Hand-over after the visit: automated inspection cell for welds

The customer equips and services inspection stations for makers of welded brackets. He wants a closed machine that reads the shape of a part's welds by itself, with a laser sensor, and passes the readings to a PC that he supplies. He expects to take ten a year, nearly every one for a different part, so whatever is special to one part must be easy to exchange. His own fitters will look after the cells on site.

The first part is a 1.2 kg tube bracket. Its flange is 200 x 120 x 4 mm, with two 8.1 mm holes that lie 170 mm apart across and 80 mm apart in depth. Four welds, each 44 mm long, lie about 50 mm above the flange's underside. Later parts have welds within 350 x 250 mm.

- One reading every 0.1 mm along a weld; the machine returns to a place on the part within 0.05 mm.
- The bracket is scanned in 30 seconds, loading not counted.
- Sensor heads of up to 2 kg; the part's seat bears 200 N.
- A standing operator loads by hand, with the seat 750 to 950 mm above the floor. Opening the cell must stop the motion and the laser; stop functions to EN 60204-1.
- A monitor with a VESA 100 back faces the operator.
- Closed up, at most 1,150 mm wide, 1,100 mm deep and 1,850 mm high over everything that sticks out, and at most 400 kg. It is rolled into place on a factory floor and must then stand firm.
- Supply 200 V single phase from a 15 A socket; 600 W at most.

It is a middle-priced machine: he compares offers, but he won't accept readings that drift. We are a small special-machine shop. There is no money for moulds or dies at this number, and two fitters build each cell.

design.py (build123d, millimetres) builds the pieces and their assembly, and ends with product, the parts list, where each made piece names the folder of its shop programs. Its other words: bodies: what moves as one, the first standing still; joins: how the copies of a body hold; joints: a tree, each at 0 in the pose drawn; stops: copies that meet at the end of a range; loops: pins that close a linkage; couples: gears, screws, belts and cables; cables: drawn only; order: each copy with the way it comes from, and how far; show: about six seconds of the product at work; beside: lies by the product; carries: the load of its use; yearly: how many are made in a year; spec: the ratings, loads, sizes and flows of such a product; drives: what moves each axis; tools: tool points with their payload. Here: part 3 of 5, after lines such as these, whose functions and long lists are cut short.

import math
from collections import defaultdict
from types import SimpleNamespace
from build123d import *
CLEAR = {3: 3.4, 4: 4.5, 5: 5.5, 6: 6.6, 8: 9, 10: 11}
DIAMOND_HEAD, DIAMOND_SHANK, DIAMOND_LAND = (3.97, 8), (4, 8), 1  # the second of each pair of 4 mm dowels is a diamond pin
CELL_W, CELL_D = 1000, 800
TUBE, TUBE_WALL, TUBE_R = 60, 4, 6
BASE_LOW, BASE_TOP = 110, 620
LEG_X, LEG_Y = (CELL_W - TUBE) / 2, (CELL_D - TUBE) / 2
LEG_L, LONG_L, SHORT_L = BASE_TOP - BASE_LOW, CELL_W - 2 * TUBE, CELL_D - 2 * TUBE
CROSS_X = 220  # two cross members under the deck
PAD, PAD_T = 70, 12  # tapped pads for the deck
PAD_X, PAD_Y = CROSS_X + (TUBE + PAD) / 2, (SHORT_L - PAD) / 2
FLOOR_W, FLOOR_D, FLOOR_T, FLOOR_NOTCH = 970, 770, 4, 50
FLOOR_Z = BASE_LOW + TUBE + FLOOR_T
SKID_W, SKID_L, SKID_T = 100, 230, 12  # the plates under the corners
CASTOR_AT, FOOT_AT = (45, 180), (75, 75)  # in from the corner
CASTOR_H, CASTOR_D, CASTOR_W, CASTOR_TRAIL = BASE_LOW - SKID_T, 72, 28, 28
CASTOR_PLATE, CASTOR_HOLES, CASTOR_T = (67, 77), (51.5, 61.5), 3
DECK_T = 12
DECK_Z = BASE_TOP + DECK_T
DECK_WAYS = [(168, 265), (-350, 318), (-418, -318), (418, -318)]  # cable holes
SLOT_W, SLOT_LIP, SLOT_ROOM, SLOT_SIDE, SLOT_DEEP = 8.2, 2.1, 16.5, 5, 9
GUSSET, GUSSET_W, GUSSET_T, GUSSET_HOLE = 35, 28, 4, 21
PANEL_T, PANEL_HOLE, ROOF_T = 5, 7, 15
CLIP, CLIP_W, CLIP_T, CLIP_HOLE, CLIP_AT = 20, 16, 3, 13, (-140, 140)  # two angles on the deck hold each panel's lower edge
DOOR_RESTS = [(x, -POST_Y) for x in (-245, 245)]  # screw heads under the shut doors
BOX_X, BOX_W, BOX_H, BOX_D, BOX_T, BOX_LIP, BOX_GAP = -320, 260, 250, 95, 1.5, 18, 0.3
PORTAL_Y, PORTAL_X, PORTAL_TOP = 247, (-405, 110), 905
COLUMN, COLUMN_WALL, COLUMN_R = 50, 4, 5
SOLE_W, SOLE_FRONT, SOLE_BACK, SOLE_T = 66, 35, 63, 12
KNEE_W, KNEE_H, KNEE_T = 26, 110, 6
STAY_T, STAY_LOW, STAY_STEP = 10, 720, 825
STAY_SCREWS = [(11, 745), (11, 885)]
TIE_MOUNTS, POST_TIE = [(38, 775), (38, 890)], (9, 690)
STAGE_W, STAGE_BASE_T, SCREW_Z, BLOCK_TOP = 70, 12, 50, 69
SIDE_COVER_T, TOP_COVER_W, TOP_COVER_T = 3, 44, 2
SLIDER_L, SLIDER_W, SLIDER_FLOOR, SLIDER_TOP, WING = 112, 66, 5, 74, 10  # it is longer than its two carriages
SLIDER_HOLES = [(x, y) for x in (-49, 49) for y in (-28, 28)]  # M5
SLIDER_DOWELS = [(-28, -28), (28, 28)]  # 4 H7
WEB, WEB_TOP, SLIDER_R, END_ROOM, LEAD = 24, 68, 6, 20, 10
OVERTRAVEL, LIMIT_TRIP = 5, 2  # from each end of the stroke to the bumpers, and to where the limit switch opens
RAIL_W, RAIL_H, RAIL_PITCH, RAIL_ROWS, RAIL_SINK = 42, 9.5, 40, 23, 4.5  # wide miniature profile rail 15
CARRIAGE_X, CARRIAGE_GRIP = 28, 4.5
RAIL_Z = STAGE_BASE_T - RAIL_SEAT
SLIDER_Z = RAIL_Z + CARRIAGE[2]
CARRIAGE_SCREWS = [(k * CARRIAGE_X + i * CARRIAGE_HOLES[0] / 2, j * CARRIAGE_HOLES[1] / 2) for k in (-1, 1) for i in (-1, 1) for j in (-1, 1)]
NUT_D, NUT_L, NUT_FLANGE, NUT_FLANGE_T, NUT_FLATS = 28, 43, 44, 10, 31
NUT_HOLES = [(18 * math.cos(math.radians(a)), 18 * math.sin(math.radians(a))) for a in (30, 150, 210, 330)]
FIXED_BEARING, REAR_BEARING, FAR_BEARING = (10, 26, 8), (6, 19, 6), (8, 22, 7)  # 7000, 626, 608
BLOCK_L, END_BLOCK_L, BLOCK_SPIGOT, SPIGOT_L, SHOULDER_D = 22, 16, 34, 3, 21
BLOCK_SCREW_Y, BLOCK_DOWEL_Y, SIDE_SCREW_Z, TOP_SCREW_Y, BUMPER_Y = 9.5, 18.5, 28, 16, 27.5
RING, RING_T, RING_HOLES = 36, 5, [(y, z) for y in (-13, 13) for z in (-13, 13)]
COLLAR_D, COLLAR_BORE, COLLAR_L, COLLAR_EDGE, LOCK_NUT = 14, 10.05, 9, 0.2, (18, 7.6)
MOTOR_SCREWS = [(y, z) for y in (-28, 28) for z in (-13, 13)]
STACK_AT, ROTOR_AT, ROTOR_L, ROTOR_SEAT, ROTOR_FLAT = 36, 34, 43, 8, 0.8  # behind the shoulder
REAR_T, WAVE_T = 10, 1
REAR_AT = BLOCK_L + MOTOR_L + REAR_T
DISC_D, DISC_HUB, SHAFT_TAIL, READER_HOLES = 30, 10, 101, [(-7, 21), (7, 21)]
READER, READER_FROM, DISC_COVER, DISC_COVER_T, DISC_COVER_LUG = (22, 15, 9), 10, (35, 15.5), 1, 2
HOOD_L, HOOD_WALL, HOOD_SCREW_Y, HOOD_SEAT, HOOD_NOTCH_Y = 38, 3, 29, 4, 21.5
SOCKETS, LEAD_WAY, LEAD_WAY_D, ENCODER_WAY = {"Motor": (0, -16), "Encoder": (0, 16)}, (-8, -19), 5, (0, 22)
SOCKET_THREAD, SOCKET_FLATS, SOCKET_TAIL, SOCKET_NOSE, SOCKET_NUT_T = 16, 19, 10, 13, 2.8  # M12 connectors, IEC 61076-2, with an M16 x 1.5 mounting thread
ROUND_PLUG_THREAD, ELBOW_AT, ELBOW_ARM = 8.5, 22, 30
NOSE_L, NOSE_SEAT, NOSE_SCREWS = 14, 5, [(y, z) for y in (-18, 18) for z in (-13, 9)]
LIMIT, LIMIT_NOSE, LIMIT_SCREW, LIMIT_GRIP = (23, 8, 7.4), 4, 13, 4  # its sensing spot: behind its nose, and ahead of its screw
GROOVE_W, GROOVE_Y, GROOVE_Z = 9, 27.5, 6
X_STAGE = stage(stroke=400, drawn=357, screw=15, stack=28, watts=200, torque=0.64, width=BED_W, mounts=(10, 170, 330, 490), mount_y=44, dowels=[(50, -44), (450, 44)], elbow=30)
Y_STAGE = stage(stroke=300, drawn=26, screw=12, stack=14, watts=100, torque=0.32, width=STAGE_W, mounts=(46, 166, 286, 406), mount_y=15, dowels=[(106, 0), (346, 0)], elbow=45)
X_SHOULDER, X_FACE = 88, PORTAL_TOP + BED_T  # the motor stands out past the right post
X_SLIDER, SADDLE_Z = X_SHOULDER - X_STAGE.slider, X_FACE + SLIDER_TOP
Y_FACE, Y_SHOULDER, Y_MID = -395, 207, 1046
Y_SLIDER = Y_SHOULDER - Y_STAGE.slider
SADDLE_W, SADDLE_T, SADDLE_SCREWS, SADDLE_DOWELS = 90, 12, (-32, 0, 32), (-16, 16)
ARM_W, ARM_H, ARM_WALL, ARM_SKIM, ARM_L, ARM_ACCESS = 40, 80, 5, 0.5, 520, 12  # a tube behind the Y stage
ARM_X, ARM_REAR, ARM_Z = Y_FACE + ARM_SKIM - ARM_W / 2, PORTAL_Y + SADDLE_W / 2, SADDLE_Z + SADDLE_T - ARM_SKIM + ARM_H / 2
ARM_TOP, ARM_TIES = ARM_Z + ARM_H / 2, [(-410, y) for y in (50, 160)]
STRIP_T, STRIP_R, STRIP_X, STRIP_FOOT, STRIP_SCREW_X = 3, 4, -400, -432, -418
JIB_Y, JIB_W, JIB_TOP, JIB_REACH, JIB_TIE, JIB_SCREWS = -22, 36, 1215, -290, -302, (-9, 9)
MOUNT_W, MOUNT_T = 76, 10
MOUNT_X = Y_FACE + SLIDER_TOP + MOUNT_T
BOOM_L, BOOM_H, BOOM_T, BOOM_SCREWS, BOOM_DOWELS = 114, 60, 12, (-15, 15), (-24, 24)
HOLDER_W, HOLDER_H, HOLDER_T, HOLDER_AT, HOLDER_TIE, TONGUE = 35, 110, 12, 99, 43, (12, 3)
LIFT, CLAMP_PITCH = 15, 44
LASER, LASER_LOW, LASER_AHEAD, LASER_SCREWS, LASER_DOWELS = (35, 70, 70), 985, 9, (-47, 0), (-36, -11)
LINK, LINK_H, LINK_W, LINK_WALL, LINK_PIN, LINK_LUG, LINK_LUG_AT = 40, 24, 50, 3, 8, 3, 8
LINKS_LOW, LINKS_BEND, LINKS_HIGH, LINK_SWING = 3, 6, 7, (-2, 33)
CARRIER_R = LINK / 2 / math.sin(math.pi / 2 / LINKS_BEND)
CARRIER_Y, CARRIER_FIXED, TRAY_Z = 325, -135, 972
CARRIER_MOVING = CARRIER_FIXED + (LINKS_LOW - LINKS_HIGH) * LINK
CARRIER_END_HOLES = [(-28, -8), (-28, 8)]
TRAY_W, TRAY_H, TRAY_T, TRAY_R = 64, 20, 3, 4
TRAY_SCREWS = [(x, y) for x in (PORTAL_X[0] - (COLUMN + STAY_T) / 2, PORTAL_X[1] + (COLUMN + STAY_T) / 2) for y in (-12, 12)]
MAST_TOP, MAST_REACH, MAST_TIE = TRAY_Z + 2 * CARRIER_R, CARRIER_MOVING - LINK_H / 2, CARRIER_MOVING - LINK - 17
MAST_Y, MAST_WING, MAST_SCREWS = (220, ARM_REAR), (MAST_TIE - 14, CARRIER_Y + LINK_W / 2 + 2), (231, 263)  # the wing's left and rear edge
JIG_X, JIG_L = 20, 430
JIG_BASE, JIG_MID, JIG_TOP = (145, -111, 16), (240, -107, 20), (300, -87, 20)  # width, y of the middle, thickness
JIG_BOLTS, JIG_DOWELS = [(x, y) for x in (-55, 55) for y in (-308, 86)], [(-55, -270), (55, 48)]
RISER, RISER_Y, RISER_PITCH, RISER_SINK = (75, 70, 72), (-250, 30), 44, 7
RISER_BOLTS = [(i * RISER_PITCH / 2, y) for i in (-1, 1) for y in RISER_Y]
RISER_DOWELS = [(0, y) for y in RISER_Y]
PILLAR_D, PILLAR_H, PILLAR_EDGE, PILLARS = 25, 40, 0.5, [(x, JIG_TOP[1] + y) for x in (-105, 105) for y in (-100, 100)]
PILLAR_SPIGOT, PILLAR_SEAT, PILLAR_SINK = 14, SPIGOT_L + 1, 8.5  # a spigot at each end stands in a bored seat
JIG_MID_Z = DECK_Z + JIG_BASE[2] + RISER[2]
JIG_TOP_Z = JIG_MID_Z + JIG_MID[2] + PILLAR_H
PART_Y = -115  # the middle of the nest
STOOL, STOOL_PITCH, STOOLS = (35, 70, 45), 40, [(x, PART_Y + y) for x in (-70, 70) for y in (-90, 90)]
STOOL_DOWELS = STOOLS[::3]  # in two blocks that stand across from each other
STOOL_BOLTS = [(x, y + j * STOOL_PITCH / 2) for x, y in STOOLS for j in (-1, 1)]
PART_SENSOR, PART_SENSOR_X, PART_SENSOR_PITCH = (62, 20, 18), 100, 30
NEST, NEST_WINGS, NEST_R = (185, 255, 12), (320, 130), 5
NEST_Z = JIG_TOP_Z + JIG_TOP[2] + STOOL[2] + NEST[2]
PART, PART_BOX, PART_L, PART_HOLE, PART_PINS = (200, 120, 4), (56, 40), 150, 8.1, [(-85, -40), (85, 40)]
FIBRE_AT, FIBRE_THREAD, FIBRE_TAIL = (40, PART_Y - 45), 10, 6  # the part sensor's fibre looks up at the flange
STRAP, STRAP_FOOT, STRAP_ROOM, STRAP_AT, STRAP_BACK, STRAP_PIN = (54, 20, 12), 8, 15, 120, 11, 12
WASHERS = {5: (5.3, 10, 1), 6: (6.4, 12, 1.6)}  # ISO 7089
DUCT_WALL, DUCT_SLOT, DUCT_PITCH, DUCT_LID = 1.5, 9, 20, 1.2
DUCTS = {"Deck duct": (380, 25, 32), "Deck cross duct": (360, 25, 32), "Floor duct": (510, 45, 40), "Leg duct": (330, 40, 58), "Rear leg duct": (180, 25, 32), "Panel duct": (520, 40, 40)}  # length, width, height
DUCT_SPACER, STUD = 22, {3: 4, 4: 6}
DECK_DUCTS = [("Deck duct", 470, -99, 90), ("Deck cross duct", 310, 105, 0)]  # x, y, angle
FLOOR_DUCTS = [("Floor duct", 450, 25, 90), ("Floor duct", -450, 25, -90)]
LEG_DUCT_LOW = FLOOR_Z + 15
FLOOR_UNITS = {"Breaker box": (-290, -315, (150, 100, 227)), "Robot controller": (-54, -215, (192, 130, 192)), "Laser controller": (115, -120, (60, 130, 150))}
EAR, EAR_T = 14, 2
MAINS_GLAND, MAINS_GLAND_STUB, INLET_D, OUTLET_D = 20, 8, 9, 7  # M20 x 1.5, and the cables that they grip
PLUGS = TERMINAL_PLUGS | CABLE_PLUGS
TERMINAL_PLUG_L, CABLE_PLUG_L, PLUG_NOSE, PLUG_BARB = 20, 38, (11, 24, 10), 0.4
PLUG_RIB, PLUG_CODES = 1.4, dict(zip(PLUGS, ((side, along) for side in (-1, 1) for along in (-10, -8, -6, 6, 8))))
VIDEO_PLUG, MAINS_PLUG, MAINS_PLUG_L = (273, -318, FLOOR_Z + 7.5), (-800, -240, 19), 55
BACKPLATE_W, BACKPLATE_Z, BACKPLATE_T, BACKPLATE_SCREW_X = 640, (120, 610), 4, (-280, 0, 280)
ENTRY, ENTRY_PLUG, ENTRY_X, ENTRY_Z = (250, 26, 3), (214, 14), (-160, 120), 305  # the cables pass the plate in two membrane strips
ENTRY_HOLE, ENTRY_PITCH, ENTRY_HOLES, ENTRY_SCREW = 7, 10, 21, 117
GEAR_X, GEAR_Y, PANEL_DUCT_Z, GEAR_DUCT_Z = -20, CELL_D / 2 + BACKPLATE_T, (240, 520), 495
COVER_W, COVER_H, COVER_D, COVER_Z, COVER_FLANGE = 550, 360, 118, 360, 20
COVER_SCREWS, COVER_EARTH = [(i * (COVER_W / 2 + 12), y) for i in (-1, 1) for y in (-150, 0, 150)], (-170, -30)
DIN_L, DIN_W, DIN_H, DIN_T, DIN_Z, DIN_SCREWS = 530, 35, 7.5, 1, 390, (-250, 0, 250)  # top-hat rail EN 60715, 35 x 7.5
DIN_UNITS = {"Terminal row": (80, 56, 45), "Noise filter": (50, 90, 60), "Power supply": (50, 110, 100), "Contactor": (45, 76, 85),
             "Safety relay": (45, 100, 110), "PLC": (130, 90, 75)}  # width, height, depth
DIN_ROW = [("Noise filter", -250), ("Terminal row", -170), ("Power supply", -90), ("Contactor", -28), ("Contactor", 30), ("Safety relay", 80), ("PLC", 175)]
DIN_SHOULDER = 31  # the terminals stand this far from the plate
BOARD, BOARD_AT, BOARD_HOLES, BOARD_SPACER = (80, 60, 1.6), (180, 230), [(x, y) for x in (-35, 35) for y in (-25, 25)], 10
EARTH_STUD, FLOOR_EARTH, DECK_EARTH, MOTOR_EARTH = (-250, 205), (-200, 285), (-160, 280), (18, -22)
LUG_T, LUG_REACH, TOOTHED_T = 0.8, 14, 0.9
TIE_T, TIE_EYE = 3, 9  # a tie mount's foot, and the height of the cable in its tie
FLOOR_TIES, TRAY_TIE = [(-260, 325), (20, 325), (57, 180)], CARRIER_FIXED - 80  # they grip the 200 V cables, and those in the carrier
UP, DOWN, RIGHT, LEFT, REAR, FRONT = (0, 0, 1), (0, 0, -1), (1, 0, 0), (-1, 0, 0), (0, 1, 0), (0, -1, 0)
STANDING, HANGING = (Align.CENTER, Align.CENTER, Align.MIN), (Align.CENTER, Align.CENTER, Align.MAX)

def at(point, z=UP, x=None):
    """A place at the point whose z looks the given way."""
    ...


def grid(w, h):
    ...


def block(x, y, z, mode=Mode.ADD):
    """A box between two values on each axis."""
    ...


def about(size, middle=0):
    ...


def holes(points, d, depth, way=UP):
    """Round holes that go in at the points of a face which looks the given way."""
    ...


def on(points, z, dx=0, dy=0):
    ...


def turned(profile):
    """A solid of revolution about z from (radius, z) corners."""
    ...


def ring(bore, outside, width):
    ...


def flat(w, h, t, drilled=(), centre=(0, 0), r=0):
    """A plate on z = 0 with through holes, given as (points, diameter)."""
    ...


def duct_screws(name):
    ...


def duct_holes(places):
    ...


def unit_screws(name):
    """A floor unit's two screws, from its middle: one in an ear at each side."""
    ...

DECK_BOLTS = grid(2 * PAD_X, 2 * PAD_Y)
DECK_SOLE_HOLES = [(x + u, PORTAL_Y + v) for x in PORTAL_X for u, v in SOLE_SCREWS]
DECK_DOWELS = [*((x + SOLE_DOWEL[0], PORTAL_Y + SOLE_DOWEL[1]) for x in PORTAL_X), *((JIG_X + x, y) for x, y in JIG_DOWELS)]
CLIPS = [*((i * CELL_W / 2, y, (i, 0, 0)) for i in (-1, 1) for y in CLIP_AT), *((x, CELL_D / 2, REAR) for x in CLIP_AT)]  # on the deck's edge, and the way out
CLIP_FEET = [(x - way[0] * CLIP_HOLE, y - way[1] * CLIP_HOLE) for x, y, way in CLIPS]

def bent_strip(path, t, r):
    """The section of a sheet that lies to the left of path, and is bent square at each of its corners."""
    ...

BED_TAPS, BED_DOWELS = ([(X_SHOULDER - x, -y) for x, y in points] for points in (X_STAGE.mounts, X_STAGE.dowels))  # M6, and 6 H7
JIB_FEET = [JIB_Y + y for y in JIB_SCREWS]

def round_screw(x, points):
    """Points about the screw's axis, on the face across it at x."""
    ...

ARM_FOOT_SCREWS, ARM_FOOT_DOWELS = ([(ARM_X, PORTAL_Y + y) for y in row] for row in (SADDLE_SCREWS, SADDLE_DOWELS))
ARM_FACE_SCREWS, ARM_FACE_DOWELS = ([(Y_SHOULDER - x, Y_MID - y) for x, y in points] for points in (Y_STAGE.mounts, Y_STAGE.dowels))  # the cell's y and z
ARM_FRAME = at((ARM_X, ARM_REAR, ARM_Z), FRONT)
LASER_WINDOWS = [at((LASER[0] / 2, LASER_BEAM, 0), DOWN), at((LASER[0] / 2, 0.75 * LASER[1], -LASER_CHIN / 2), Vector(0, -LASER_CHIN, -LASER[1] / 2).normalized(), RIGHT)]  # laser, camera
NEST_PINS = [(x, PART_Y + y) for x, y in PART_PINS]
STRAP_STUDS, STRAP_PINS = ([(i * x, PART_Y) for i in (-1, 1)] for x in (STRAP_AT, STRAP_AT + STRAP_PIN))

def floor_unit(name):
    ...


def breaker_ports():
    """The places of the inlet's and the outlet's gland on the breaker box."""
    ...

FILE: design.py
def make_robot_controller():
    w, d, h = FLOOR_UNITS["Robot controller"][2]
    with BuildPart() as unit:
        add(floor_unit("Robot controller"))
        with Locations((0, -d / 2, h / 2)):
            with GridLocations(38, 1, 4, 1):
                Box(1, 2, h - 12, mode=Mode.SUBTRACT)  # seams of the plug-in cards
        with Locations((0, 0, h)):
            with GridLocations(12, 1, 13, 1):
                Box(4, d - 50, 2, mode=Mode.SUBTRACT)  # vents
        for name, (x, z) in PLUGS.items():
            with Locations(at((x, -d / 2, z), FRONT)):
                add(plug_nose(name), mode=Mode.SUBTRACT)  # its socket
    return unit.part


def make_laser_controller():
    w, d, h = FLOOR_UNITS["Laser controller"][2]
    with BuildPart() as unit:
        add(floor_unit("Laser controller"))
        block(about(w - 16), (-d / 2, 1 - d / 2), (h - 45, h - 12), Mode.SUBTRACT)  # display
    return unit.part


def plug_nose(name):
    """What goes into a socket: a shroud with a cut corner as its key, its coding rib, and a latching barb on each long wall."""
    (w, h, deep), (side, along) = PLUG_NOSE, PLUG_CODES[name]
    with BuildPart() as nose:
        with BuildSketch() as outline:
            Rectangle(w, h)
            chamfer([v for v in outline.vertices() if v.X > 0 < v.Y], 3)
        extrude(amount=-deep)
        block((0, side * (w / 2 + PLUG_RIB)), about(PLUG_RIB, along), (-deep, 0))
        with BuildSketch(Plane.XZ):
            Polygon((-w / 2, -deep), (w / 2, -deep), (w / 2 + PLUG_BARB, 2 - deep), (-w / 2 - PLUG_BARB, 2 - deep), align=None)
        extrude(amount=4, both=True)
    return nose.part


def plugged(body, name):
    w, h, deep = PLUG_NOSE
    with BuildPart() as plug:
        add([body, plug_nose(name)])
        block(about(w - 2), about(h - 7), (-deep, 0), Mode.SUBTRACT)
    return plug.part


def make_terminal_plug(name):
    with BuildPart() as plug:
        Box(16, 44, TERMINAL_PLUG_L, align=STANDING)
        holes([(0, 7 * k, TERMINAL_PLUG_L) for k in (-2, -1, 1, 2)], 3, 3)
    return plugged(plug.part, name)


def make_video_plug():
    with BuildPart() as plug:
        with BuildSketch():
            RectangleRounded(15, 34, 3)
        extrude(amount=22)
        with BuildSketch(Plane.XY.offset(22)):
            RectangleRounded(15, 34, 3)
        with BuildSketch(Plane.XY.offset(CABLE_PLUG_L)):
            RectangleRounded(11, 13, 3)
        loft()
    return plug.part


def make_cable_plug(name):
    return plugged(make_video_plug(), name)


def make_mains_plug():
    with BuildPart() as plug:
        add(turned([(0, 0), (19, 0), (19, 30), (8, MAINS_PLUG_L), (0, MAINS_PLUG_L)]))
        with PolarLocations(9, 3):
            Box(1.6, 7, 17, align=HANGING)
    return plug.part


# The control plate is drawn as seen from the front: y is the height, and z comes forward.
BACKPLATE_BOLTS = [(x, z) for x in BACKPLATE_SCREW_X for z in (BASE_LOW + TUBE / 2, BASE_TOP - TUBE / 2)]
ENTRY_SCREWS = [(x + i * ENTRY_SCREW, ENTRY_Z) for x in ENTRY_X for i in (-1, 1)]
BACKPLATE_TAPS = {4: [*((GEAR_X + x, z) for x, _ in duct_screws("Panel duct") for z in (*PANEL_DUCT_Z, GEAR_DUCT_Z)), *((GEAR_X + x, DIN_Z) for x in DIN_SCREWS),
                      *((GEAR_X + x, COVER_Z + y) for x, y in COVER_SCREWS), *ENTRY_SCREWS, EARTH_STUD],
                  3: [(BOARD_AT[0] + x, BOARD_AT[1] + y) for x, y in BOARD_HOLES]}


def make_control_plate():
    low, high = BACKPLATE_Z
    with BuildPart() as plate:
        add(flat(BACKPLATE_W, high - low, BACKPLATE_T, [(BACKPLATE_BOLTS, CLEAR[4]), *((points, d) for d, points in BACKPLATE_TAPS.items())], (0, (low + high) / 2), 5))
        with BuildSketch():
            with Locations(*[(x, ENTRY_Z) for x in ENTRY_X]):
                RectangleRounded(ENTRY_PLUG[0] + 1, ENTRY_PLUG[1] + 1, 2)
        extrude(amount=BACKPLATE_T, mode=Mode.SUBTRACT)
    return plate.part


def make_cable_entry():
    """Its membranes grip the cables, and stay shut where there is none; all are drawn as open holes"""
    with BuildPart() as strip:
        add(flat(*ENTRY, [([(i * ENTRY_SCREW, 0) for i in (-1, 1)], CLEAR[4])], r=3))
        with BuildSketch():
            RectangleRounded(*ENTRY_PLUG, 2)
        extrude(amount=-BACKPLATE_T)
        with GridLocations(ENTRY_PITCH, 1, ENTRY_HOLES, 1):
            Hole(ENTRY_HOLE / 2)
    return strip.part


COVER_GAP = 1  # between its walls
COVER_CORNER = 2 * BOX_T + COVER_GAP  # where the walls begin to close the corners


def make_control_cover():
    """Its back lies on z = 0 and its y is up. The sides have flanges for the plate, and lap over the ends' edges."""
    w, h, seat = COVER_W / 2, COVER_H / 2, COVER_D - BOX_T
    sides = bent_strip([(-w - COVER_FLANGE, seat), (-w, seat), (-w, 0), (w, 0), (w, seat), (w + COVER_FLANGE, seat)], BOX_T, BOX_T)
    ends = bent_strip([(-h, COVER_D), (-h, 0), (h, 0), (h, COVER_D)], BOX_T, BOX_T)
    with BuildPart() as cover:
        extrude(Plane.XZ * sides, amount=h - COVER_CORNER, both=True)
        extrude(Plane.YZ * ends, amount=w - COVER_CORNER, both=True)
        for i in (-1, 1):
            block((i * w, i * (w - BOX_T)), about(COVER_H), (COVER_CORNER, COVER_D - COVER_CORNER))
            block(about(COVER_W - 2 * (BOX_T + COVER_GAP)), (i * h, i * (h - BOX_T)), (COVER_CORNER, COVER_D))
        holes(on(COVER_SCREWS, COVER_D), CLEAR[4], BOX_T)
        holes(on([COVER_EARTH], BOX_T), CLEAR[4], BOX_T)
    return cover.part


def make_din_rail():
    half = [(13.5, 0), (13.5, DIN_H - DIN_T), (DIN_W / 2, DIN_H - DIN_T), (DIN_W / 2, DIN_H), (13.5 - DIN_T, DIN_H), (13.5 - DIN_T, DIN_T)]
    with BuildPart() as rail:
        with BuildSketch(Plane.YZ):
            Polygon(*half, *((-y, z) for y, z in reversed(half)), align=None)
        extrude(amount=DIN_L / 2, both=True)
        holes([(x, 0, DIN_T) for x in DIN_SCREWS], CLEAR[4], DIN_T)
    return rail.part


def make_din_unit(name):
    """A unit with a row of terminals above and below its face, and a foot that clips on the rail."""
    w, h, d = DIN_UNITS[name]
    with BuildPart() as unit:
        block(about(w), about(h), (3, DIN_SHOULDER))
        block(about(w), about(h - 30), (DIN_SHOULDER, d))
        block(about(w), about(DIN_W), (DIN_H - DIN_T, DIN_H), Mode.SUBTRACT)
        block(about(w), about(DIN_W - 1.2), (3, DIN_H), Mode.SUBTRACT)
        count = int(w // 10)
        holes([(10 * (k - (count - 1) / 2), j * (h / 2 - 7.5), DIN_SHOULDER) for k in range(count) for j in (-1, 1)], 5.5, 3)
    return unit.part


def make_interlock_board():
    return flat(*BOARD, [(BOARD_HOLES, 3.2)])


def make_earth_lug():
    return flat(LUG_REACH + 8, 8, LUG_T, [([(0, 0)], 4.3)], (LUG_REACH / 2, 0), 3.5)


def make_toothed_washer():
    return ring(4.1, 10.2, TOOTHED_T)  # without its teeth


# ================================================================ where the copies stand, and their order
PLACES, BODIES, JOINS, JOINTS, LOOPS, COUPLES, DRIVES, STOPS = defaultdict(list), defaultdict(list, frame=[]), [], [], [], [], [], []


def listed(v):
    return [round(c, 4) + 0 for c in v]


def join(kind, first, *others):
    JOINS.extend([first, other, kind] for other in others)

class Bench:
    """Pieces that are put together in one frame: each call places copies and notes the step that fits them."""

    def __init__(self, frame=Location(), body="frame"):
        self.frame, self.body, self.steps = frame, body, []

    def point(self, p):
        return listed((self.frame * Pos(*p)).position)

    def way(self, v):
        return listed(Vector(self.point(v)) - Vector(self.point((0, 0, 0))))

    def copy(self, piece, place, body=None):
        PLACES[piece].append(self.frame * (place if isinstance(place, Location) else Pos(*place)))
        BODIES[body or self.body].append(name := f"{piece}-{len(PLACES[piece])}")
        return name

    def put(self, copies, way=UP, travel=60, **more):
        self.steps.append({"put": copies, "from": self.way(way), "travel": travel, **more} if self.steps else {"put": copies})
        return copies

    def lead(self, copies, *moves):
        """A step of several straight moves, from the place outward."""
        self.steps.append({"put": copies, "path": [self.way(move) for move in moves]})

    def fit(self, piece, *places, way=UP, travel=60, body=None):
        """Fits the copies in one step; gives the name of the copy, or of them all."""
        copies = self.put([self.copy(piece, p, body) for p in places], way, travel)
        return copies if len(copies) > 1 else copies[0]

    def screws(self, piece, points, way=UP, body=None, travel=None):
        """Screws whose heads bear at the points and look the given way."""
        return self.fit(piece, *[at(p, way) for p in points], way=way, travel=travel or int(piece.rpartition("x")[2]) + 3, body=body)

    def slot_nuts(self, d, points, way, along):
        """Hammer nuts under the points of a profile's face: each drops into the slot and turns a quarter."""
        for p in points:
            nut = self.copy(f"Slot nut M{d}", at(Vector(p) - Vector(way) * SLOT_LIP, way, along))
            self.put([nut], way, 60, turn={"at": self.point(p), "axis": self.way(way), "angle": 90})

    def take(self, other, name, way=UP, travel=100):
        self.steps.append({"group": name, "steps": other.steps})
        self.put([f"@{name}"], way, travel)

    def aside(self, place=Location(), body=None):
        return Bench(self.frame * place, body or self.body)


def moved(points, way, by):
    return [Vector(p) + Vector(way) * by for p in points]


def upright(y):
    """The place of a piece drawn lying down that stands facing the front, its back at y."""
    return at((0, y, 0), FRONT, RIGHT)


def fit_duct(bench, name, place, way):
    duct = bench.fit(name, place, way=way)
    bench.screws("Button screw M4x6", [(place * Pos(*p)).position for p in on(duct_screws(name), DUCT_WALL)], way, travel=DUCTS[name][2] + 10)
    join("snap", duct, bench.fit(f"{name} lid", place, way=way, travel=12))


def fit_earth(bench, place):
    """An earth wire's lug, pointing along the place's x, on a toothed washer that bites through the finish, under a screw of its own."""
    way = Bench(place).way(UP)
    for piece, z in (("Toothed washer", 0), ("Earth lug", TOOTHED_T), ("Button screw M4x6", LUG_T + TOOTHED_T)):
        bench.fit(piece, place * Pos(0, 0, z), way=way, travel=90)


def fit_ties(bench, *places, screw="Button screw M4x10", body=None):
    """Tie mounts, each under its screw."""
    way = Bench(places[0]).way(UP)
    bench.fit("Tie mount", *places, way=way, body=body)
    bench.screws(screw, moved([place.position for place in places], way, TIE_T), way, body, 30)


def fit_bush(bench, wall, grip, *places, way=UP):
    for place in places:
        join("snap", wall, bench.fit(f"Cable bush {grip:g}", at(place, way), way=way, travel=grip + 30))


def fit_dowel_pair(bench, seat, middles, out=UP, way=None, travel=60, body=None):
    """A round and a diamond dowel, pressed into the seat and standing out of it; the diamond's lands lie across the line between them."""
    first, second = map(Vector, middles)
    pins = [bench.copy("Dowel 4x16", at(first - Vector(out) * DIAMOND_SHANK[1], out), body), bench.copy("Diamond dowel", at(second, out, tuple(first - second)), body)]
    join("press", seat, *bench.put(pins, way or out, travel))


def fit_base(cell):
    low, top, inner = BASE_LOW + TUBE / 2, BASE_TOP - TUBE / 2, (LONG_L / 2, SHORT_L / 2)
    corners = [(i, j) for j in (-1, 1) for i in (-1, 1)]
    legs, rails = {}, {}

    def long_rail(j, z):
        rails["long", j, z] = cell.fit("Front rail" if j < 0 else "Rear rail", at((-inner[0], j * LEG_Y, z), RIGHT, REAR), way=(0, j, 0), travel=80)

    def side_rail(x, z):
        rails[x, z] = cell.fit("Side rail", at((x, -inner[1], z), REAR), travel=80)

    def add_leg(i, j):
        legs[i, j] = cell.fit("Front leg" if j < 0 else "Rear leg", Location((i * LEG_X, j * LEG_Y, BASE_LOW), 90 if j < 0 else 90 + 90 * i), travel=80)

    add_leg(-1, -1), long_rail(-1, low), add_leg(1, -1), side_rail(-LEG_X, low), side_rail(LEG_X, low), add_leg(-1, 1), add_leg(1, 1), long_rail(1, low)
    floor = cell.fit("Floor", (0, 0, FLOOR_Z - FLOOR_T), travel=LEG_L)
    join("weld", floor, *rails.values())
    for side in (-1, 1):
        long_rail(side, top), side_rail(side * LEG_X, top)
    for i, j in corners:
        join("weld", legs[i, j], *(rails[key] for z in (low, top) for key in (("long", j, z), (i * LEG_X, z))))
    for i in (-1, 1):
        side_rail(i * CROSS_X, top)
        join("weld", rails[i * CROSS_X, top], rails["long", -1, top], rails["long", 1, top])
    for i, j in corners:
        join("weld", cell.fit("Deck pad", (i * PAD_X, j * PAD_Y, BASE_TOP - PAD_T)), rails["long", j, top], rails[i * CROSS_X, top])
        plate = at((i * CELL_W / 2, j * CELL_D / 2, BASE_LOW - SKID_T * (i == j)), (0, 0, i * j), (-i, 0, 0))
        join("weld", cell.fit("Corner plate", plate, way=DOWN), legs[i, j], rails[i * LEG_X, low])
    for k, (i, j) in enumerate(corners, 1):
        x, y = i * (CELL_W / 2 - CASTOR_AT[0]), j * (CELL_D / 2 - CASTOR_AT[1])
        fork = cell.aside(Location((x, y, CASTOR_H), 90 if j > 0 else 90 - 90 * i), f"fork {k}")
        axle = (-CASTOR_TRAIL, 0, CASTOR_D / 2 - CASTOR_H)
        cell.put([cell.copy("Castor plate", (x, y, CASTOR_H)), fork.copy("Castor fork", (0, 0, 0)), fork.copy("Castor wheel", at(axle, REAR), f"wheel {k}")], DOWN)
        cell.screws("Cap screw M8x12", on(grid(*CASTOR_HOLES), CASTOR_H - CASTOR_T, x, y), DOWN)
        JOINTS.append({"name": f"swivel {k}", "type": "hinge", "on": "frame", "moves": f"fork {k}", "at": [x, y, CASTOR_H], "axis": UP})
        JOINTS.append({"name": f"wheel {k}", "type": "hinge", "on": f"fork {k}", "moves": f"wheel {k}", "at": fork.point(axle), "axis": fork.way(REAR)})
        foot = cell.aside(Pos(i * (CELL_W / 2 - FOOT_AT[0]), j * (CELL_D / 2 - FOOT_AT[1])))
        foot.fit("Levelling foot", (0, 0, 0))
        foot.fit("Nut M16", (0, 0, CASTOR_H - 14.8))
        cell.take(foot, f"foot {k}", DOWN)


def controller_face(x, z):
    """A place on the robot controller's face, from its middle and its foot."""
    middle, y, (_, d, _) = FLOOR_UNITS["Robot controller"]
    return middle + x, y - d / 2, FLOOR_Z + z


def fit_controls(cell):
    for name, (x, y, _) in FLOOR_UNITS.items():
        unit = cell.fit(name, (x, y, FLOOR_Z), way=FRONT, travel=300)
        cell.screws("Button screw M4x6", on(unit_screws(name), FLOOR_Z + EAR_T, x, y))
        if name == "Breaker box":
            cell.steps[-2]["put"].append(cell.copy("Breaker handle", at((x, y - 42, FLOOR_Z + 130), FRONT)))
            for piece, port, way in zip(("Inlet gland", "Outlet gland"), breaker_ports(), (LEFT, REAR)):
                cell.fit(piece, Pos(x, y, FLOOR_Z) * port, way=way, travel=MAINS_GLAND_STUB + 3)
        if name == "Robot controller":
            for plug, place in PLUGS.items():
                join("snap", unit, cell.fit(f"{plug} plug", at(controller_face(*place), FRONT), way=FRONT))
    for i in (-1, 1):
        fit_duct(cell, "Leg duct", at((i * LEG_X, -SHORT_L / 2, LEG_DUCT_LOW + DUCTS["Leg duct"][0] / 2), REAR, UP), REAR)
        fit_duct(cell, "Rear leg duct", at((i * LONG_L / 2, LEG_Y, LEG_DUCT_LOW + DUCTS["Rear leg duct"][0] / 2), (-i, 0, 0), UP), (-i, 0, 0))
    for name, x, y, angle in FLOOR_DUCTS:
        fit_duct(cell, name, Location((x, y, FLOOR_Z), angle), UP)
    fit_earth(cell, at((*FLOOR_EARTH, FLOOR_Z), UP, REAR))
    fit_ties(cell, *[Pos(*p) for p in on(FLOOR_TIES, FLOOR_Z)], screw="Button screw M4x8")

    def behind(x, z, depth=0):
        return at((x, GEAR_Y + depth, z), REAR, LEFT)

    plate = cell.aside()
    plate.fit("Control plate", upright(GEAR_Y))
    for z in PANEL_DUCT_Z:
        fit_duct(plate, "Panel duct", upright(CELL_D / 2) * Pos(GEAR_X, z), FRONT)
    plate.fit("Cable entry", *[upright(CELL_D / 2) * Pos(x, ENTRY_Z) for x in ENTRY_X], way=FRONT)
    plate.screws("Button screw M4x8", [(x, CELL_D / 2 - ENTRY[2], z) for x, z in ENTRY_SCREWS], FRONT)
    fit_duct(plate, "Panel duct", behind(GEAR_X, GEAR_DUCT_Z), REAR)
    rail = plate.fit("DIN rail", behind(GEAR_X, DIN_Z), way=REAR)
    plate.screws("Button screw M4x5", [(GEAR_X + x, GEAR_Y + DIN_T, DIN_Z) for x in DIN_SCREWS], REAR)
    for name, x in DIN_ROW:
        join("snap", rail, plate.fit(name, behind(x, DIN_Z), way=REAR))
    spacers = [(BOARD_AT[0] + x, GEAR_Y, BOARD_AT[1] + y) for x, y in BOARD_HOLES]
    plate.screws("Spacer M3x10", spacers, REAR)
    plate.fit("Interlock board", behind(*BOARD_AT, BOARD_SPACER), way=REAR)
    plate.screws("Button screw M3x6", moved(spacers, REAR, BOARD_SPACER + BOARD[2]), REAR)
    fit_earth(plate, behind(*EARTH_STUD) * Rot(0, 0, 90))
    cell.take(plate, "control plate", REAR, 150)
    cell.screws("Button screw M4x8", [(x, GEAR_Y, z) for x, z in BACKPLATE_BOLTS], REAR)
    cover = cell.aside(upright(GEAR_Y + COVER_D) * Pos(GEAR_X, COVER_Z))
    cover.fit("Control cover", (0, 0, 0))
    cover.screws("Button screw M4x8", on([COVER_EARTH], 0), DOWN)
    for piece, z in (("Toothed washer", 0), ("Earth lug", TOOTHED_T), ("Nut M4", TOOTHED_T + LUG_T)):
        cover.fit(piece, Location((*COVER_EARTH, BOX_T + z), -90), travel=COVER_D)
    cell.take(cover, "control cover", REAR, 150)
    cell.screws("Button screw M4x6", [cover.point(p) for p in on(COVER_SCREWS, COVER_D - BOX_T)], REAR)
    join("rests", cell.fit("Video plug", at(VIDEO_PLUG, LEFT, UP)), "Floor-1")
    cell.fit("Mains plug", at(MAINS_PLUG, RIGHT))


def fit_deck(cell):
    deck = cell.fit("Deck", (0, 0, BASE_TOP))
    cell.screws("Flat screw M10x25", on(DECK_BOLTS, DECK_Z))
    fit_earth(cell, at((*DECK_EARTH, BASE_TOP), DOWN, REAR))
    fit_bush(cell, deck, DECK_T, *on(DECK_WAYS, DECK_Z))
    join("press", deck, *cell.fit("Dowel 8x20", *on(DECK_DOWELS, DECK_Z - 10)))
    cell.fit("Panel clip", *[at((x, y, DECK_Z), UP, way) for x, y, way in CLIPS])
    cell.screws("Button screw M5x10", on(CLIP_FEET, DECK_Z + CLIP_T), travel=CLIP + 10)
    cell.screws("Button screw M6x10", on(DOOR_RESTS, DECK_Z))
    cell.screws("Spacer M4x22", on(duct_holes(DECK_DUCTS), DECK_Z))
    for name, x, y, angle in DECK_DUCTS:
        fit_duct(cell, name, Location((x, y, DECK_Z + DUCT_SPACER), angle), UP)


def fit_portal(cell):
    portal = cell.aside(Pos(0, PORTAL_Y))
    beam = portal.fit("Portal beam", at((PORTAL_X[0] + COLUMN / 2, 0, PORTAL_TOP - COLUMN / 2), RIGHT))
    posts = []
    for side, x in zip((-1, 1), PORTAL_X):
        posts.append(post := portal.fit("Portal post", (x, 0, DECK_Z + SOLE_T), way=(side, 0, 0)))
        join("weld", post, beam, portal.fit("Portal foot", (x, 0, DECK_Z), way=DOWN))
        knee = at((x - side * COLUMN / 2, COLUMN_R + KNEE_T * (side < 0) - COLUMN / 2, PORTAL_TOP - COLUMN), (0, side, 0), (-side, 0, 0))
        join("weld", portal.fit("Portal knee", knee, way=FRONT), post, beam)
    join("weld", bed := portal.fit("Portal bed", (0, 0, PORTAL_TOP)), beam, *posts)
    join("press", bed, *portal.fit("Dowel 6x16", *on(BED_DOWELS, X_FACE - 9)))
    for side, x in zip((-1, 1), PORTAL_X):
        face = x + side * (COLUMN / 2 + STAY_T)
        portal.fit("Tray stay", at((face - STAY_T * (side > 0), 0, 0), RIGHT), way=(side, 0, 0))
        portal.screws("Button screw M4x14", [(face, y, z) for y, z in STAY_SCREWS], (side, 0, 0))
    face = PORTAL_X[1] + COLUMN / 2 + STAY_T
    fit_ties(portal, *[at((face, y, z), RIGHT) for y, z in TIE_MOUNTS], at((face - STAY_T, *POST_TIE), RIGHT))
    cell.take(portal, "portal")
    cell.screws("Cap screw M10x25", on(DECK_SOLE_HOLES, BASE_TOP), DOWN, travel=TUBE + 35)


def build_stage(axis, s, frame, body, moving):
    """Builds a stage on a bench of its own, and notes its joints and its drive."""
    bench, spindle = Bench(frame, body), f"{axis} spindle"
    name = axis.upper()

    def outward(x):  # for pieces whose z points away from the motor
        return at((x, 0, SCREW_Z), RIGHT, REAR)

    def backward(x):  # for pieces whose z points to the motor's end
        return at((x, 0, SCREW_Z), LEFT, FRONT)

    def bearing(b, kind, x, way):
        inner, outer = bench.put([bench.copy(f"{kind} inner ring", outward(x), spindle), bench.copy(f"{kind} outer ring", outward(x))], way, 30)
        return inner

    def fasten_block(x):
        fit_dowel_pair(bench, base, [(x, j * BLOCK_DOWEL_Y, STAGE_BASE_T - 2) for j in (-1, 1)], way=DOWN, travel=25)
        bench.screws("Cap screw M5x16", [(x, j * BLOCK_SCREW_Y, 6) for j in (-1, 1)], DOWN)

    base = bench.fit(f"{name} base", (0, 0, 0))
    bench.fit(f"{name} rail", (s.span / 2, 0, RAIL_Z))
    bench.screws("Cap screw M4x14", on(s.rail_holes, RAIL_Z + RAIL_H - RAIL_SINK))
    bench.fit("Limit switch", *on(s.limits, GROOVE_Z))
    bench.screws("Cap screw M3x8", on(s.limits, GROOVE_Z + LIMIT_GRIP))
    bench.fit("Bearing block", (0, 0, 0))
    fasten_block(s.blocks[0])
    races = [bearing(FIXED_BEARING, "Fixed bearing", -k * FIXED_BEARING[2], RIGHT) for k in (2, 1)]
    bench.fit("Pressing ring", outward(0), way=RIGHT)
    bench.screws("Cap screw M3x10", round_screw(RING_T, RING_HOLES), RIGHT)
    near = bench.fit("Bumper", *[at(p, RIGHT) for p in round_screw(0, [(j * BUMPER_Y, 0) for j in (-1, 1)])], way=RIGHT, travel=12)
    for k in (-1, 1):
        bench.fit("Carriage", (s.slider + k * CARRIAGE_X, 0, RAIL_Z), way=RIGHT, travel=s.span, body=moving)
    slider = bench.fit("Slider", (s.slider, 0, 0), travel=100, body=moving)
    bench.screws("Cap screw M4x8", on(CARRIAGE_SCREWS, SLIDER_Z + CARRIAGE_GRIP, s.slider), body=moving, travel=SLIDER_TOP - SLIDER_Z + 10)
    screw, nut = bench.put([bench.copy(f"{name} ball screw", outward(0), spindle), bench.copy(f"{name} ball nut", outward(s.slider + WEB / 2), moving)], RIGHT, s.span + 130)
    end = bench.aside()
    end.fit("End block", (s.span, 0, 0))
    far = end.fit("Bumper", *[at(p, LEFT) for p in round_screw(s.span, [(j * BUMPER_Y, 0) for j in (-1, 1)])], way=LEFT, travel=12)
    bench.take(end, f"{axis} end block", RIGHT, 40)
    fasten_block(s.blocks[1])
    races.append(bearing(FAR_BEARING, "Far bearing", s.span + 3, RIGHT))
    join("snap", screw, bench.fit("Circlip", outward(s.span + 3 + FAR_BEARING[2]), way=RIGHT, travel=12, body=spindle))
    bench.fit("Collar", backward(-2 * FIXED_BEARING[2]), way=LEFT, travel=100, body=spindle)
    bench.fit("Lock nut", backward(-2 * FIXED_BEARING[2] - COLLAR_L), way=LEFT, travel=100, body=spindle)
    bench.screws("Cap screw M4x20", round_screw(s.slider + WEB / 2 + NUT_FLANGE_T, NUT_HOLES), RIGHT, moving)  # tightened with the slider at the motor end
    rotor = bench.fit(f"{name} rotor", outward(-ROTOR_AT), way=LEFT, travel=100, body=spindle)
    races.append(bearing(REAR_BEARING, "Rear bearing", -ROTOR_AT - ROTOR_L - REAR_BEARING[2], LEFT))
    join("press", screw, *races)
    motor = bench.aside()
    housing = motor.fit("Motor housing", backward(-BLOCK_L))
    join("glue", housing, stator := motor.fit(f"{name} stator", outward(-STACK_AT), way=LEFT))
    bench.take(motor, f"{axis} motor", LEFT)
    bench.fit("Wave washer", backward(-ROTOR_AT - ROTOR_L - REAR_BEARING[2]), way=LEFT)
    bench.fit("Rear plate", backward(REAR_T - REAR_AT), way=LEFT)
    bench.screws("Cap screw M4x75", round_screw(-REAR_AT, MOTOR_SCREWS), LEFT)
    fit_earth(bench, backward(-REAR_AT) * Location(MOTOR_EARTH, 180))
    disc = -ROTOR_AT - ROTOR_L - REAR_BEARING[2]
    bench.fit("Encoder disc", backward(disc), way=LEFT, body=spindle)
    bench.fit("Nylon nut M6", backward(disc - DISC_HUB), way=LEFT, body=spindle)
    bench.fit("Encoder reader", backward(-REAR_AT))
    bench.fit("Encoder cover", backward(-REAR_AT), way=LEFT)
    bench.screws("Button screw M3x16", round_screw(-REAR_AT - READER[2] - DISC_COVER_LUG, READER_HOLES), LEFT)
    hood = bench.aside(backward(-REAR_AT))
    hood.fit("Motor hood", (0, 0, 0))
    for kind, place in SOCKETS.items():
        hood.fit(f"{kind} socket", (*place, HOOD_L))
    hood.fit("Socket nut", *on(SOCKETS.values(), HOOD_L - HOOD_WALL - SOCKET_NUT_T), way=DOWN)
    bench.take(hood, f"{axis} hood", LEFT, 50)
    bench.screws("Cap screw M3x10", round_screw(-REAR_AT - HOOD_SEAT, [(j * HOOD_SCREW_Y, 0) for j in (-1, 1)]), LEFT)
    bench.fit(f"{name} top cover", (0, 0, BLOCK_TOP))
    bench.screws("Button screw M3x6", [(x, j * TOP_SCREW_Y, BLOCK_TOP + TOP_COVER_T) for x in s.blocks for j in (-1, 1)])
    for j in (-1, 1):
        bench.fit(f"{name} side cover", upright(j * STAGE_W / 2 + SIDE_COVER_T * (j > 0)), way=(0, j, 0))
        bench.screws("Button screw M4x8", [(x, j * (STAGE_W / 2 + SIDE_COVER_T), SIDE_SCREW_Z) for x in s.blocks], (0, j, 0))
    bench.fit("End cap", outward(s.span + END_BLOCK_L), way=RIGHT)
    bench.screws("Cap screw M3x10", round_screw(s.span + END_BLOCK_L + NOSE_SEAT, NOSE_SCREWS), RIGHT)
    fit_dowel_pair(bench, slider, on(SLIDER_DOWELS, SLIDER_TOP, s.slider), body=moving)
    if not s.skirt:
        join("press", base, *bench.fit("Dowel 6x16", *on(s.dowels, -7), way=DOWN))

    centre, thrust = bench.point((s.slider, 0, SCREW_Z)), round(2 * math.pi * 0.9 * s.torque / LEAD * 1000, -1)
    ends = [s.drawn - s.stroke - OVERTRAVEL, s.drawn + OVERTRAVEL]
    JOINTS.append({"name": axis, "type": "slide", "on": body, "moves": moving, "at": centre, "axis": bench.way(LEFT), "range": ends})
    JOINTS.append({"name": spindle, "type": "hinge", "on": body, "moves": spindle, "at": bench.point((0, 0, SCREW_Z)), "axis": bench.way(RIGHT)})
    STOPS.extend({"joint": axis, "at": travel, "between": [slider, bumpers[0]]} for travel, bumpers in zip(ends, (far, near)))
    COUPLES.append({"follows": spindle, "drive": axis, "ratio": 360 / LEAD, "between": [screw, nut], "unit": True})
    DRIVES.append({"joint": axis, "by": [stator, rotor], "rated": thrust, "peak": 3 * thrust, "speed": 3000 / 60 * LEAD, "brake": False})
    return bench


X_FRAME, Y_FRAME = at((X_SHOULDER, PORTAL_Y, X_FACE), UP, LEFT), at((Y_FACE, Y_SHOULDER, Y_MID), RIGHT, FRONT)
HOLDER_Y = Y_SLIDER - BOOM_T / 2
PLUG_AT = -REAR_AT - HOOD_L - SOCKET_NOSE + ROUND_PLUG_THREAD  # along a stage
X_PLUGS, Y_PLUGS = ([frame * at((PLUG_AT, 0, SCREW_Z + z), LEFT, Vector(FRONT).rotate(Axis.X, s.elbow)) for _, z in SOCKETS.values()] for frame, s in ((X_FRAME, X_STAGE), (Y_FRAME, Y_STAGE)))
LASER_AT = (MOUNT_X + HOLDER_AT + HOLDER_W / 2, HOLDER_Y - HOLDER_T / 2 - LASER_AHEAD, LASER_LOW)


def fit_sheet_tie(cell, point, thick, angle, body="frame"):
    """A tie mount on a sheet, with a nut below."""
    fit_ties(cell, Location(point, angle), screw="Button screw M4x12", body=body)
    cell.fit("Nylon nut M4", at(Vector(point) - Vector(UP) * thick, DOWN), way=DOWN, travel=10, body=body)


def fit_robot(cell):
    x_stage = build_stage("x", X_STAGE, X_FRAME, "frame", "x carriage")
    cell.take(x_stage, "x stage")
    cell.screws("Cap screw M6x20", [x_stage.point(p) for p in on(X_STAGE.mounts, STAGE_BASE_T)], travel=SLIDER_TOP + 10)

    saddle = cell.fit("Saddle", (X_SLIDER, PORTAL_Y, SADDLE_Z), body="x carriage")
    cell.screws("Cap screw M5x16", on(SLIDER_HOLES, SADDLE_Z + SADDLE_T - 6, X_SLIDER, PORTAL_Y), body="x carriage")
    join("press", saddle, *cell.fit("Dowel 6x16", *on(ARM_FOOT_DOWELS, SADDLE_Z + SADDLE_T - 10), body="x carriage"))
    cell.fit("Arm", ARM_FRAME, body="x carriage")
    cell.screws("Cap screw M6x14", on(ARM_FOOT_SCREWS, ARM_Z - ARM_H / 2 + ARM_WALL), body="x carriage", travel=ARM_H + 20)
    cell.take(build_stage("y", Y_STAGE, Y_FRAME, "x carriage", "y carriage"), "y stage", RIGHT)
    cell.screws("Cap screw M6x14", [(ARM_X + ARM_W / 2 - ARM_WALL, y, z) for y, z in ARM_FACE_SCREWS], LEFT, "x carriage", ARM_W + 15)
    for kind, x_plug, y_plug in zip(SOCKETS, X_PLUGS, Y_PLUGS):
        cell.fit(f"{kind} angled plug", x_plug, way=RIGHT, travel=20)
        cell.fit(f"{kind} angled plug", y_plug, way=REAR, travel=20, body="x carriage")
    fit_ties(cell, *[Pos(*p) for p in on(ARM_TIES, ARM_TOP)], body="x carriage")
    cell.fit("Cable jib", (0, 0, 0), body="x carriage")
    cell.screws("Button screw M5x10", [(STRIP_SCREW_X, y, ARM_TOP + STRIP_T) for y in JIB_FEET], body="x carriage")
    fit_sheet_tie(cell, (JIB_TIE, JIB_Y, JIB_TOP), STRIP_T, -90, "x carriage")

    head = cell.aside(body="y carriage")
    mount = Y_FRAME * Pos(Y_STAGE.slider, 0, SLIDER_TOP)
    boom = head.fit("Sensor boom", at((MOUNT_X, HOLDER_Y + BOOM_T, Y_MID), FRONT))
    fit_dowel_pair(head, boom, [(MOUNT_X, Y_SLIDER, Y_MID + z) for z in BOOM_DOWELS], LEFT)
    head.fit("Sensor mount", mount, way=LEFT)
    head.screws("Cap screw M5x16", [(MOUNT_X - MOUNT_T + 5.5, Y_SLIDER, Y_MID + z) for z in BOOM_SCREWS], LEFT)
    cell.take(head, "sensor boom", RIGHT, 30)
    cell.screws("Cap screw M5x20", [(mount * Pos(*p)).position for p in on(SLIDER_HOLES, MOUNT_T)], RIGHT, "y carriage")
    holder = cell.fit("Sensor holder", at((MOUNT_X + HOLDER_AT, HOLDER_Y, Y_MID), FRONT), way=FRONT, body="sensor")
    seats = [(MOUNT_X + HOLDER_AT, HOLDER_Y - HOLDER_T, Y_MID + j * CLAMP_PITCH / 2) for j in (-1, 1)]
    washers = cell.fit("Washer M5", *[at(p, FRONT) for p in seats], way=FRONT, body="y carriage")
    clamps = cell.screws("Cap screw M5x25", moved(seats, FRONT, 1), FRONT, "y carriage")
    edge = LASER_AT[0], LASER_AT[1] + LASER_AHEAD
    fit_dowel_pair(cell, holder, [(*edge, Y_MID + z) for z in LASER_DOWELS], RIGHT, body="sensor")
    fit_ties(cell, at((*edge, Y_MID + HOLDER_TIE), RIGHT), body="sensor")
    cell.put([cell.copy("Laser head", LASER_AT, "sensor"), *(cell.copy("Laser window", Pos(*LASER_AT) * place, "sensor") for place in LASER_WINDOWS)], RIGHT)
    cell.screws("Cap screw M4x35", [(edge[0] + LASER[0] - 8, edge[1], Y_MID + z) for z in LASER_SCREWS], RIGHT, "sensor")
    JOINTS.append({"name": "height", "type": "slide", "on": "y carriage", "moves": "sensor", "at": [MOUNT_X + HOLDER_AT, HOLDER_Y, Y_MID], "axis": UP, "range": [-LIFT, LIFT], "holds_by": [washers[0], holder]})
    STOPS.extend({"joint": "height", "at": j * LIFT, "between": [holder, clamps[0]]} for j in (-1, 1))


def carrier_slopes(travel=0):
    """The slope of each link when the X slider has moved by travel: the bend rolls along, and opens a little to keep its height."""
    start, bend = LINKS_LOW, 180 / LINKS_BEND
    for _ in range(40):
        slopes = [min(max((k + 0.5 - start) * bend, 0), 180) for k in range(LINKS_LOW + LINKS_BEND + LINKS_HIGH)]
        x, z = (LINK * sum(f(math.radians(a)) for a in slopes) for f in (math.cos, math.sin))
        start, bend = start + (CARRIER_MOVING + travel - CARRIER_FIXED - x) / (2 * LINK), bend * z / (2 * CARRIER_R)
    return slopes


def carrier_bends(travel=0):
    slopes = carrier_slopes(travel)
    return [b - a for a, b in zip([0, *slopes], slopes)]


def carrier_places():
    """The place of each link, from the fixed end on, and last that of the moving end."""
    places = [Pos(CARRIER_FIXED, CARRIER_Y, TRAY_Z + LINK_H / 2)]
    for bend in carrier_bends():
        places[-1] *= Rot(0, -bend, 0)
        places.append(places[-1] * Pos(LINK, 0, 0))
    return places


def fit_carrier(cell):
    cell.lead([tray := cell.copy("Tray", (0, CARRIER_Y, TRAY_Z))], (0, 0, 2), (0, 100, 0))
    fit_bush(cell, tray, TRAY_T, (DECK_WAYS[1][0], CARRIER_Y, TRAY_Z))
    cell.screws("Flat screw M4x12", on(TRAY_SCREWS, TRAY_Z, 0, CARRIER_Y))
    fit_sheet_tie(cell, (TRAY_TIE, CARRIER_Y, TRAY_Z), TRAY_T, 90)
    cell.fit("Carrier mast", (0, 0, 0), way=UP, travel=120, body="x carriage")
    cell.screws("Button screw M5x10", [(STRIP_SCREW_X, y, ARM_TOP + STRIP_T) for y in MAST_SCREWS], body="x carriage")
    fit_sheet_tie(cell, (MAST_TIE, CARRIER_Y, MAST_TOP), STRIP_T, 90, "x carriage")
    *links, end = carrier_places()
    before = "frame"
    cell.fit("Carrier fixed end", Pos(links[0].position))
    for k, (place, bent) in enumerate(zip(links, carrier_bends()), 1):
        cell.steps.append({"put": [cell.copy("Carrier link", place, link := f"link {k}")], "in_place": "opened"})  # its cheeks spring over the pins
        JOINTS.append({"name": link, "type": "hinge", "on": before, "moves": link, "at": listed(place.position), "axis": FRONT, "range": listed(a - bent for a in LINK_SWING), "limp": True})
        if k == 1:  # it lies on the tray
            JOINTS[-1]["range"][0] = 0
        before = link
    cell.steps.append({"put": [cell.copy("Carrier moving end", Pos(end.position), "x carriage")], "in_place": "opened"})
    LOOPS.append({"between": [before, "x carriage"], "at": listed(end.position), "axis": FRONT})
    for x, z, t, body in ((CARRIER_FIXED, TRAY_Z, TRAY_T, "frame"), (CARRIER_MOVING, MAST_TOP, STRIP_T, "x carriage")):
        cell.screws("Button screw M4x12", on(CARRIER_END_HOLES, z + 2.5, x, CARRIER_Y), body=body, travel=40)
        cell.fit("Nylon nut M4", *[at(p, DOWN) for p in on(CARRIER_END_HOLES, z - t, x, CARRIER_Y)], way=DOWN, travel=10, body=body)

def fit_fixture(cell):
    jig = cell.aside(Pos(JIG_X, 0))
    jig.fit("Fixture base", (0, 0, DECK_Z))
    jig.steps[0].update({"from": UP, "travel": 60})
    jig.screws("Cap screw M8x25", on(JIG_BOLTS, DECK_Z + JIG_BASE[2]))

    def fit_blocks(piece, places, z, height, dowelled):
        for k, p in enumerate(places, 1):
            spacer = jig.aside(Pos(*p, z))
            name = spacer.fit(piece, (0, 0, 0))
            if p in dowelled:
                join("press", name, spacer.fit("Dowel 8x20", (0, 0, -10), way=DOWN), spacer.fit("Dowel 8x20", (0, 0, height - 10)))
            jig.take(spacer, f"{piece.lower()} {k}")

    fit_blocks("Riser", RISER_DOWELS, DECK_Z + JIG_BASE[2], RISER[2], RISER_DOWELS)
    jig.fit("Fixture middle", (0, 0, JIG_MID_Z))
    jig.screws("Cap screw M8x100", on(RISER_BOLTS, JIG_MID_Z + JIG_MID[2] - RISER_SINK))
    jig.fit("Pillar", *on(PILLARS, JIG_MID_Z + JIG_MID[2]))
    jig.fit("Fixture top", (0, 0, JIG_TOP_Z))
    jig.screws("Cap screw M8x70", on(PILLARS, JIG_TOP_Z + JIG_TOP[2] - PILLAR_SINK))
    fit_blocks("Nest block", STOOLS, JIG_TOP_Z + JIG_TOP[2], STOOL[2], STOOL_DOWELS)
    seat = jig.aside(Pos(0, 0, NEST_Z - NEST[2]))
    nest = seat.fit("Nest", (0, 0, 0))
    line = math.degrees(math.atan2(PART_PINS[1][1], PART_PINS[1][0]))  # from pin to pin
    join("press", nest, *(seat.fit(pin, Location((*p, NEST[2]), line)) for pin, p in zip(("Round pin", "Diamond pin"), NEST_PINS)))
    join("press", nest, *seat.fit("Dowel 6x32", *on(STRAP_PINS, 0)))
    seat.screws("Hex screw M6x50", on(STRAP_STUDS, 0), DOWN)  # the studs stay in the nest; only the knobs turn
    seat.fit("Fibre head", at((*FIBRE_AT, 0), DOWN), way=DOWN)
    jig.take(seat, "nest")
    jig.screws("Cap screw M8x70", on(STOOL_BOLTS, NEST_Z))
    edge = (PART_SENSOR_X, JIG_TOP[1] - JIG_L / 2, JIG_TOP_Z + JIG_TOP[2] / 2)
    jig.fit("Part sensor", at(edge, FRONT), way=FRONT)
    jig.screws("Cap screw M4x22", [(edge[0] + i * PART_SENSOR_PITCH / 2, edge[1] - PART_SENSOR[1] + 4.5, edge[2]) for i in (-1, 1)], FRONT)
    jig.fit("Workpiece", (0, PART_Y, NEST_Z))
    washer, top = WASHERS[6][2], NEST_Z + STRAP_ROOM + STRAP[2]
    jig.fit("Lift spring", *on(STRAP_STUDS, NEST_Z))
    jig.fit("Washer M6", *on(STRAP_STUDS, NEST_Z + STRAP_ROOM - washer))
    jig.fit("Clamp strap", *[Location((i * STRAP_AT, PART_Y, NEST_Z), 90 - 90 * i) for i in (-1, 1)])
    jig.fit("Washer M6", *on(STRAP_STUDS, top))
    jig.fit("Star knob", *on(STRAP_STUDS, top + washer))
    cell.steps += jig.steps


def fit_gusset(cell, corner, a, b):
    """A gusset in a corner, with its legs along a and b; one that stands on the deck is screwed into it."""
    seats = [(Vector(corner) + Vector(leg) * GUSSET_HOLE, face, leg) for leg, face in ((a, b), (b, a))]
    for p, face, leg in seats:
        if p.Z > DECK_Z + 1:
            cell.slot_nuts(6, [p], face, leg)
    cell.fit("Gusset", at(corner, b, a), way=(Vector(a) + Vector(b)).normalized(), travel=55)
    for p, face, _ in seats:
        cell.screws("Cap screw M6x12", moved([p], face, GUSSET_T), face, travel=55)


def fit_panel(cell, piece, place, points, way, screw="Button screw M5x12", thick=PANEL_T, travel=30):
    """A panel screwed to slot nuts; points: (a point of a profile's face, the way its slot runs)."""
    for p, along in points:
        cell.slot_nuts(5, [p], way, along)
    cell.fit(piece, place, way=way, travel=travel)
    cell.screws(screw, moved([p for p, _ in points], way, thick), way)
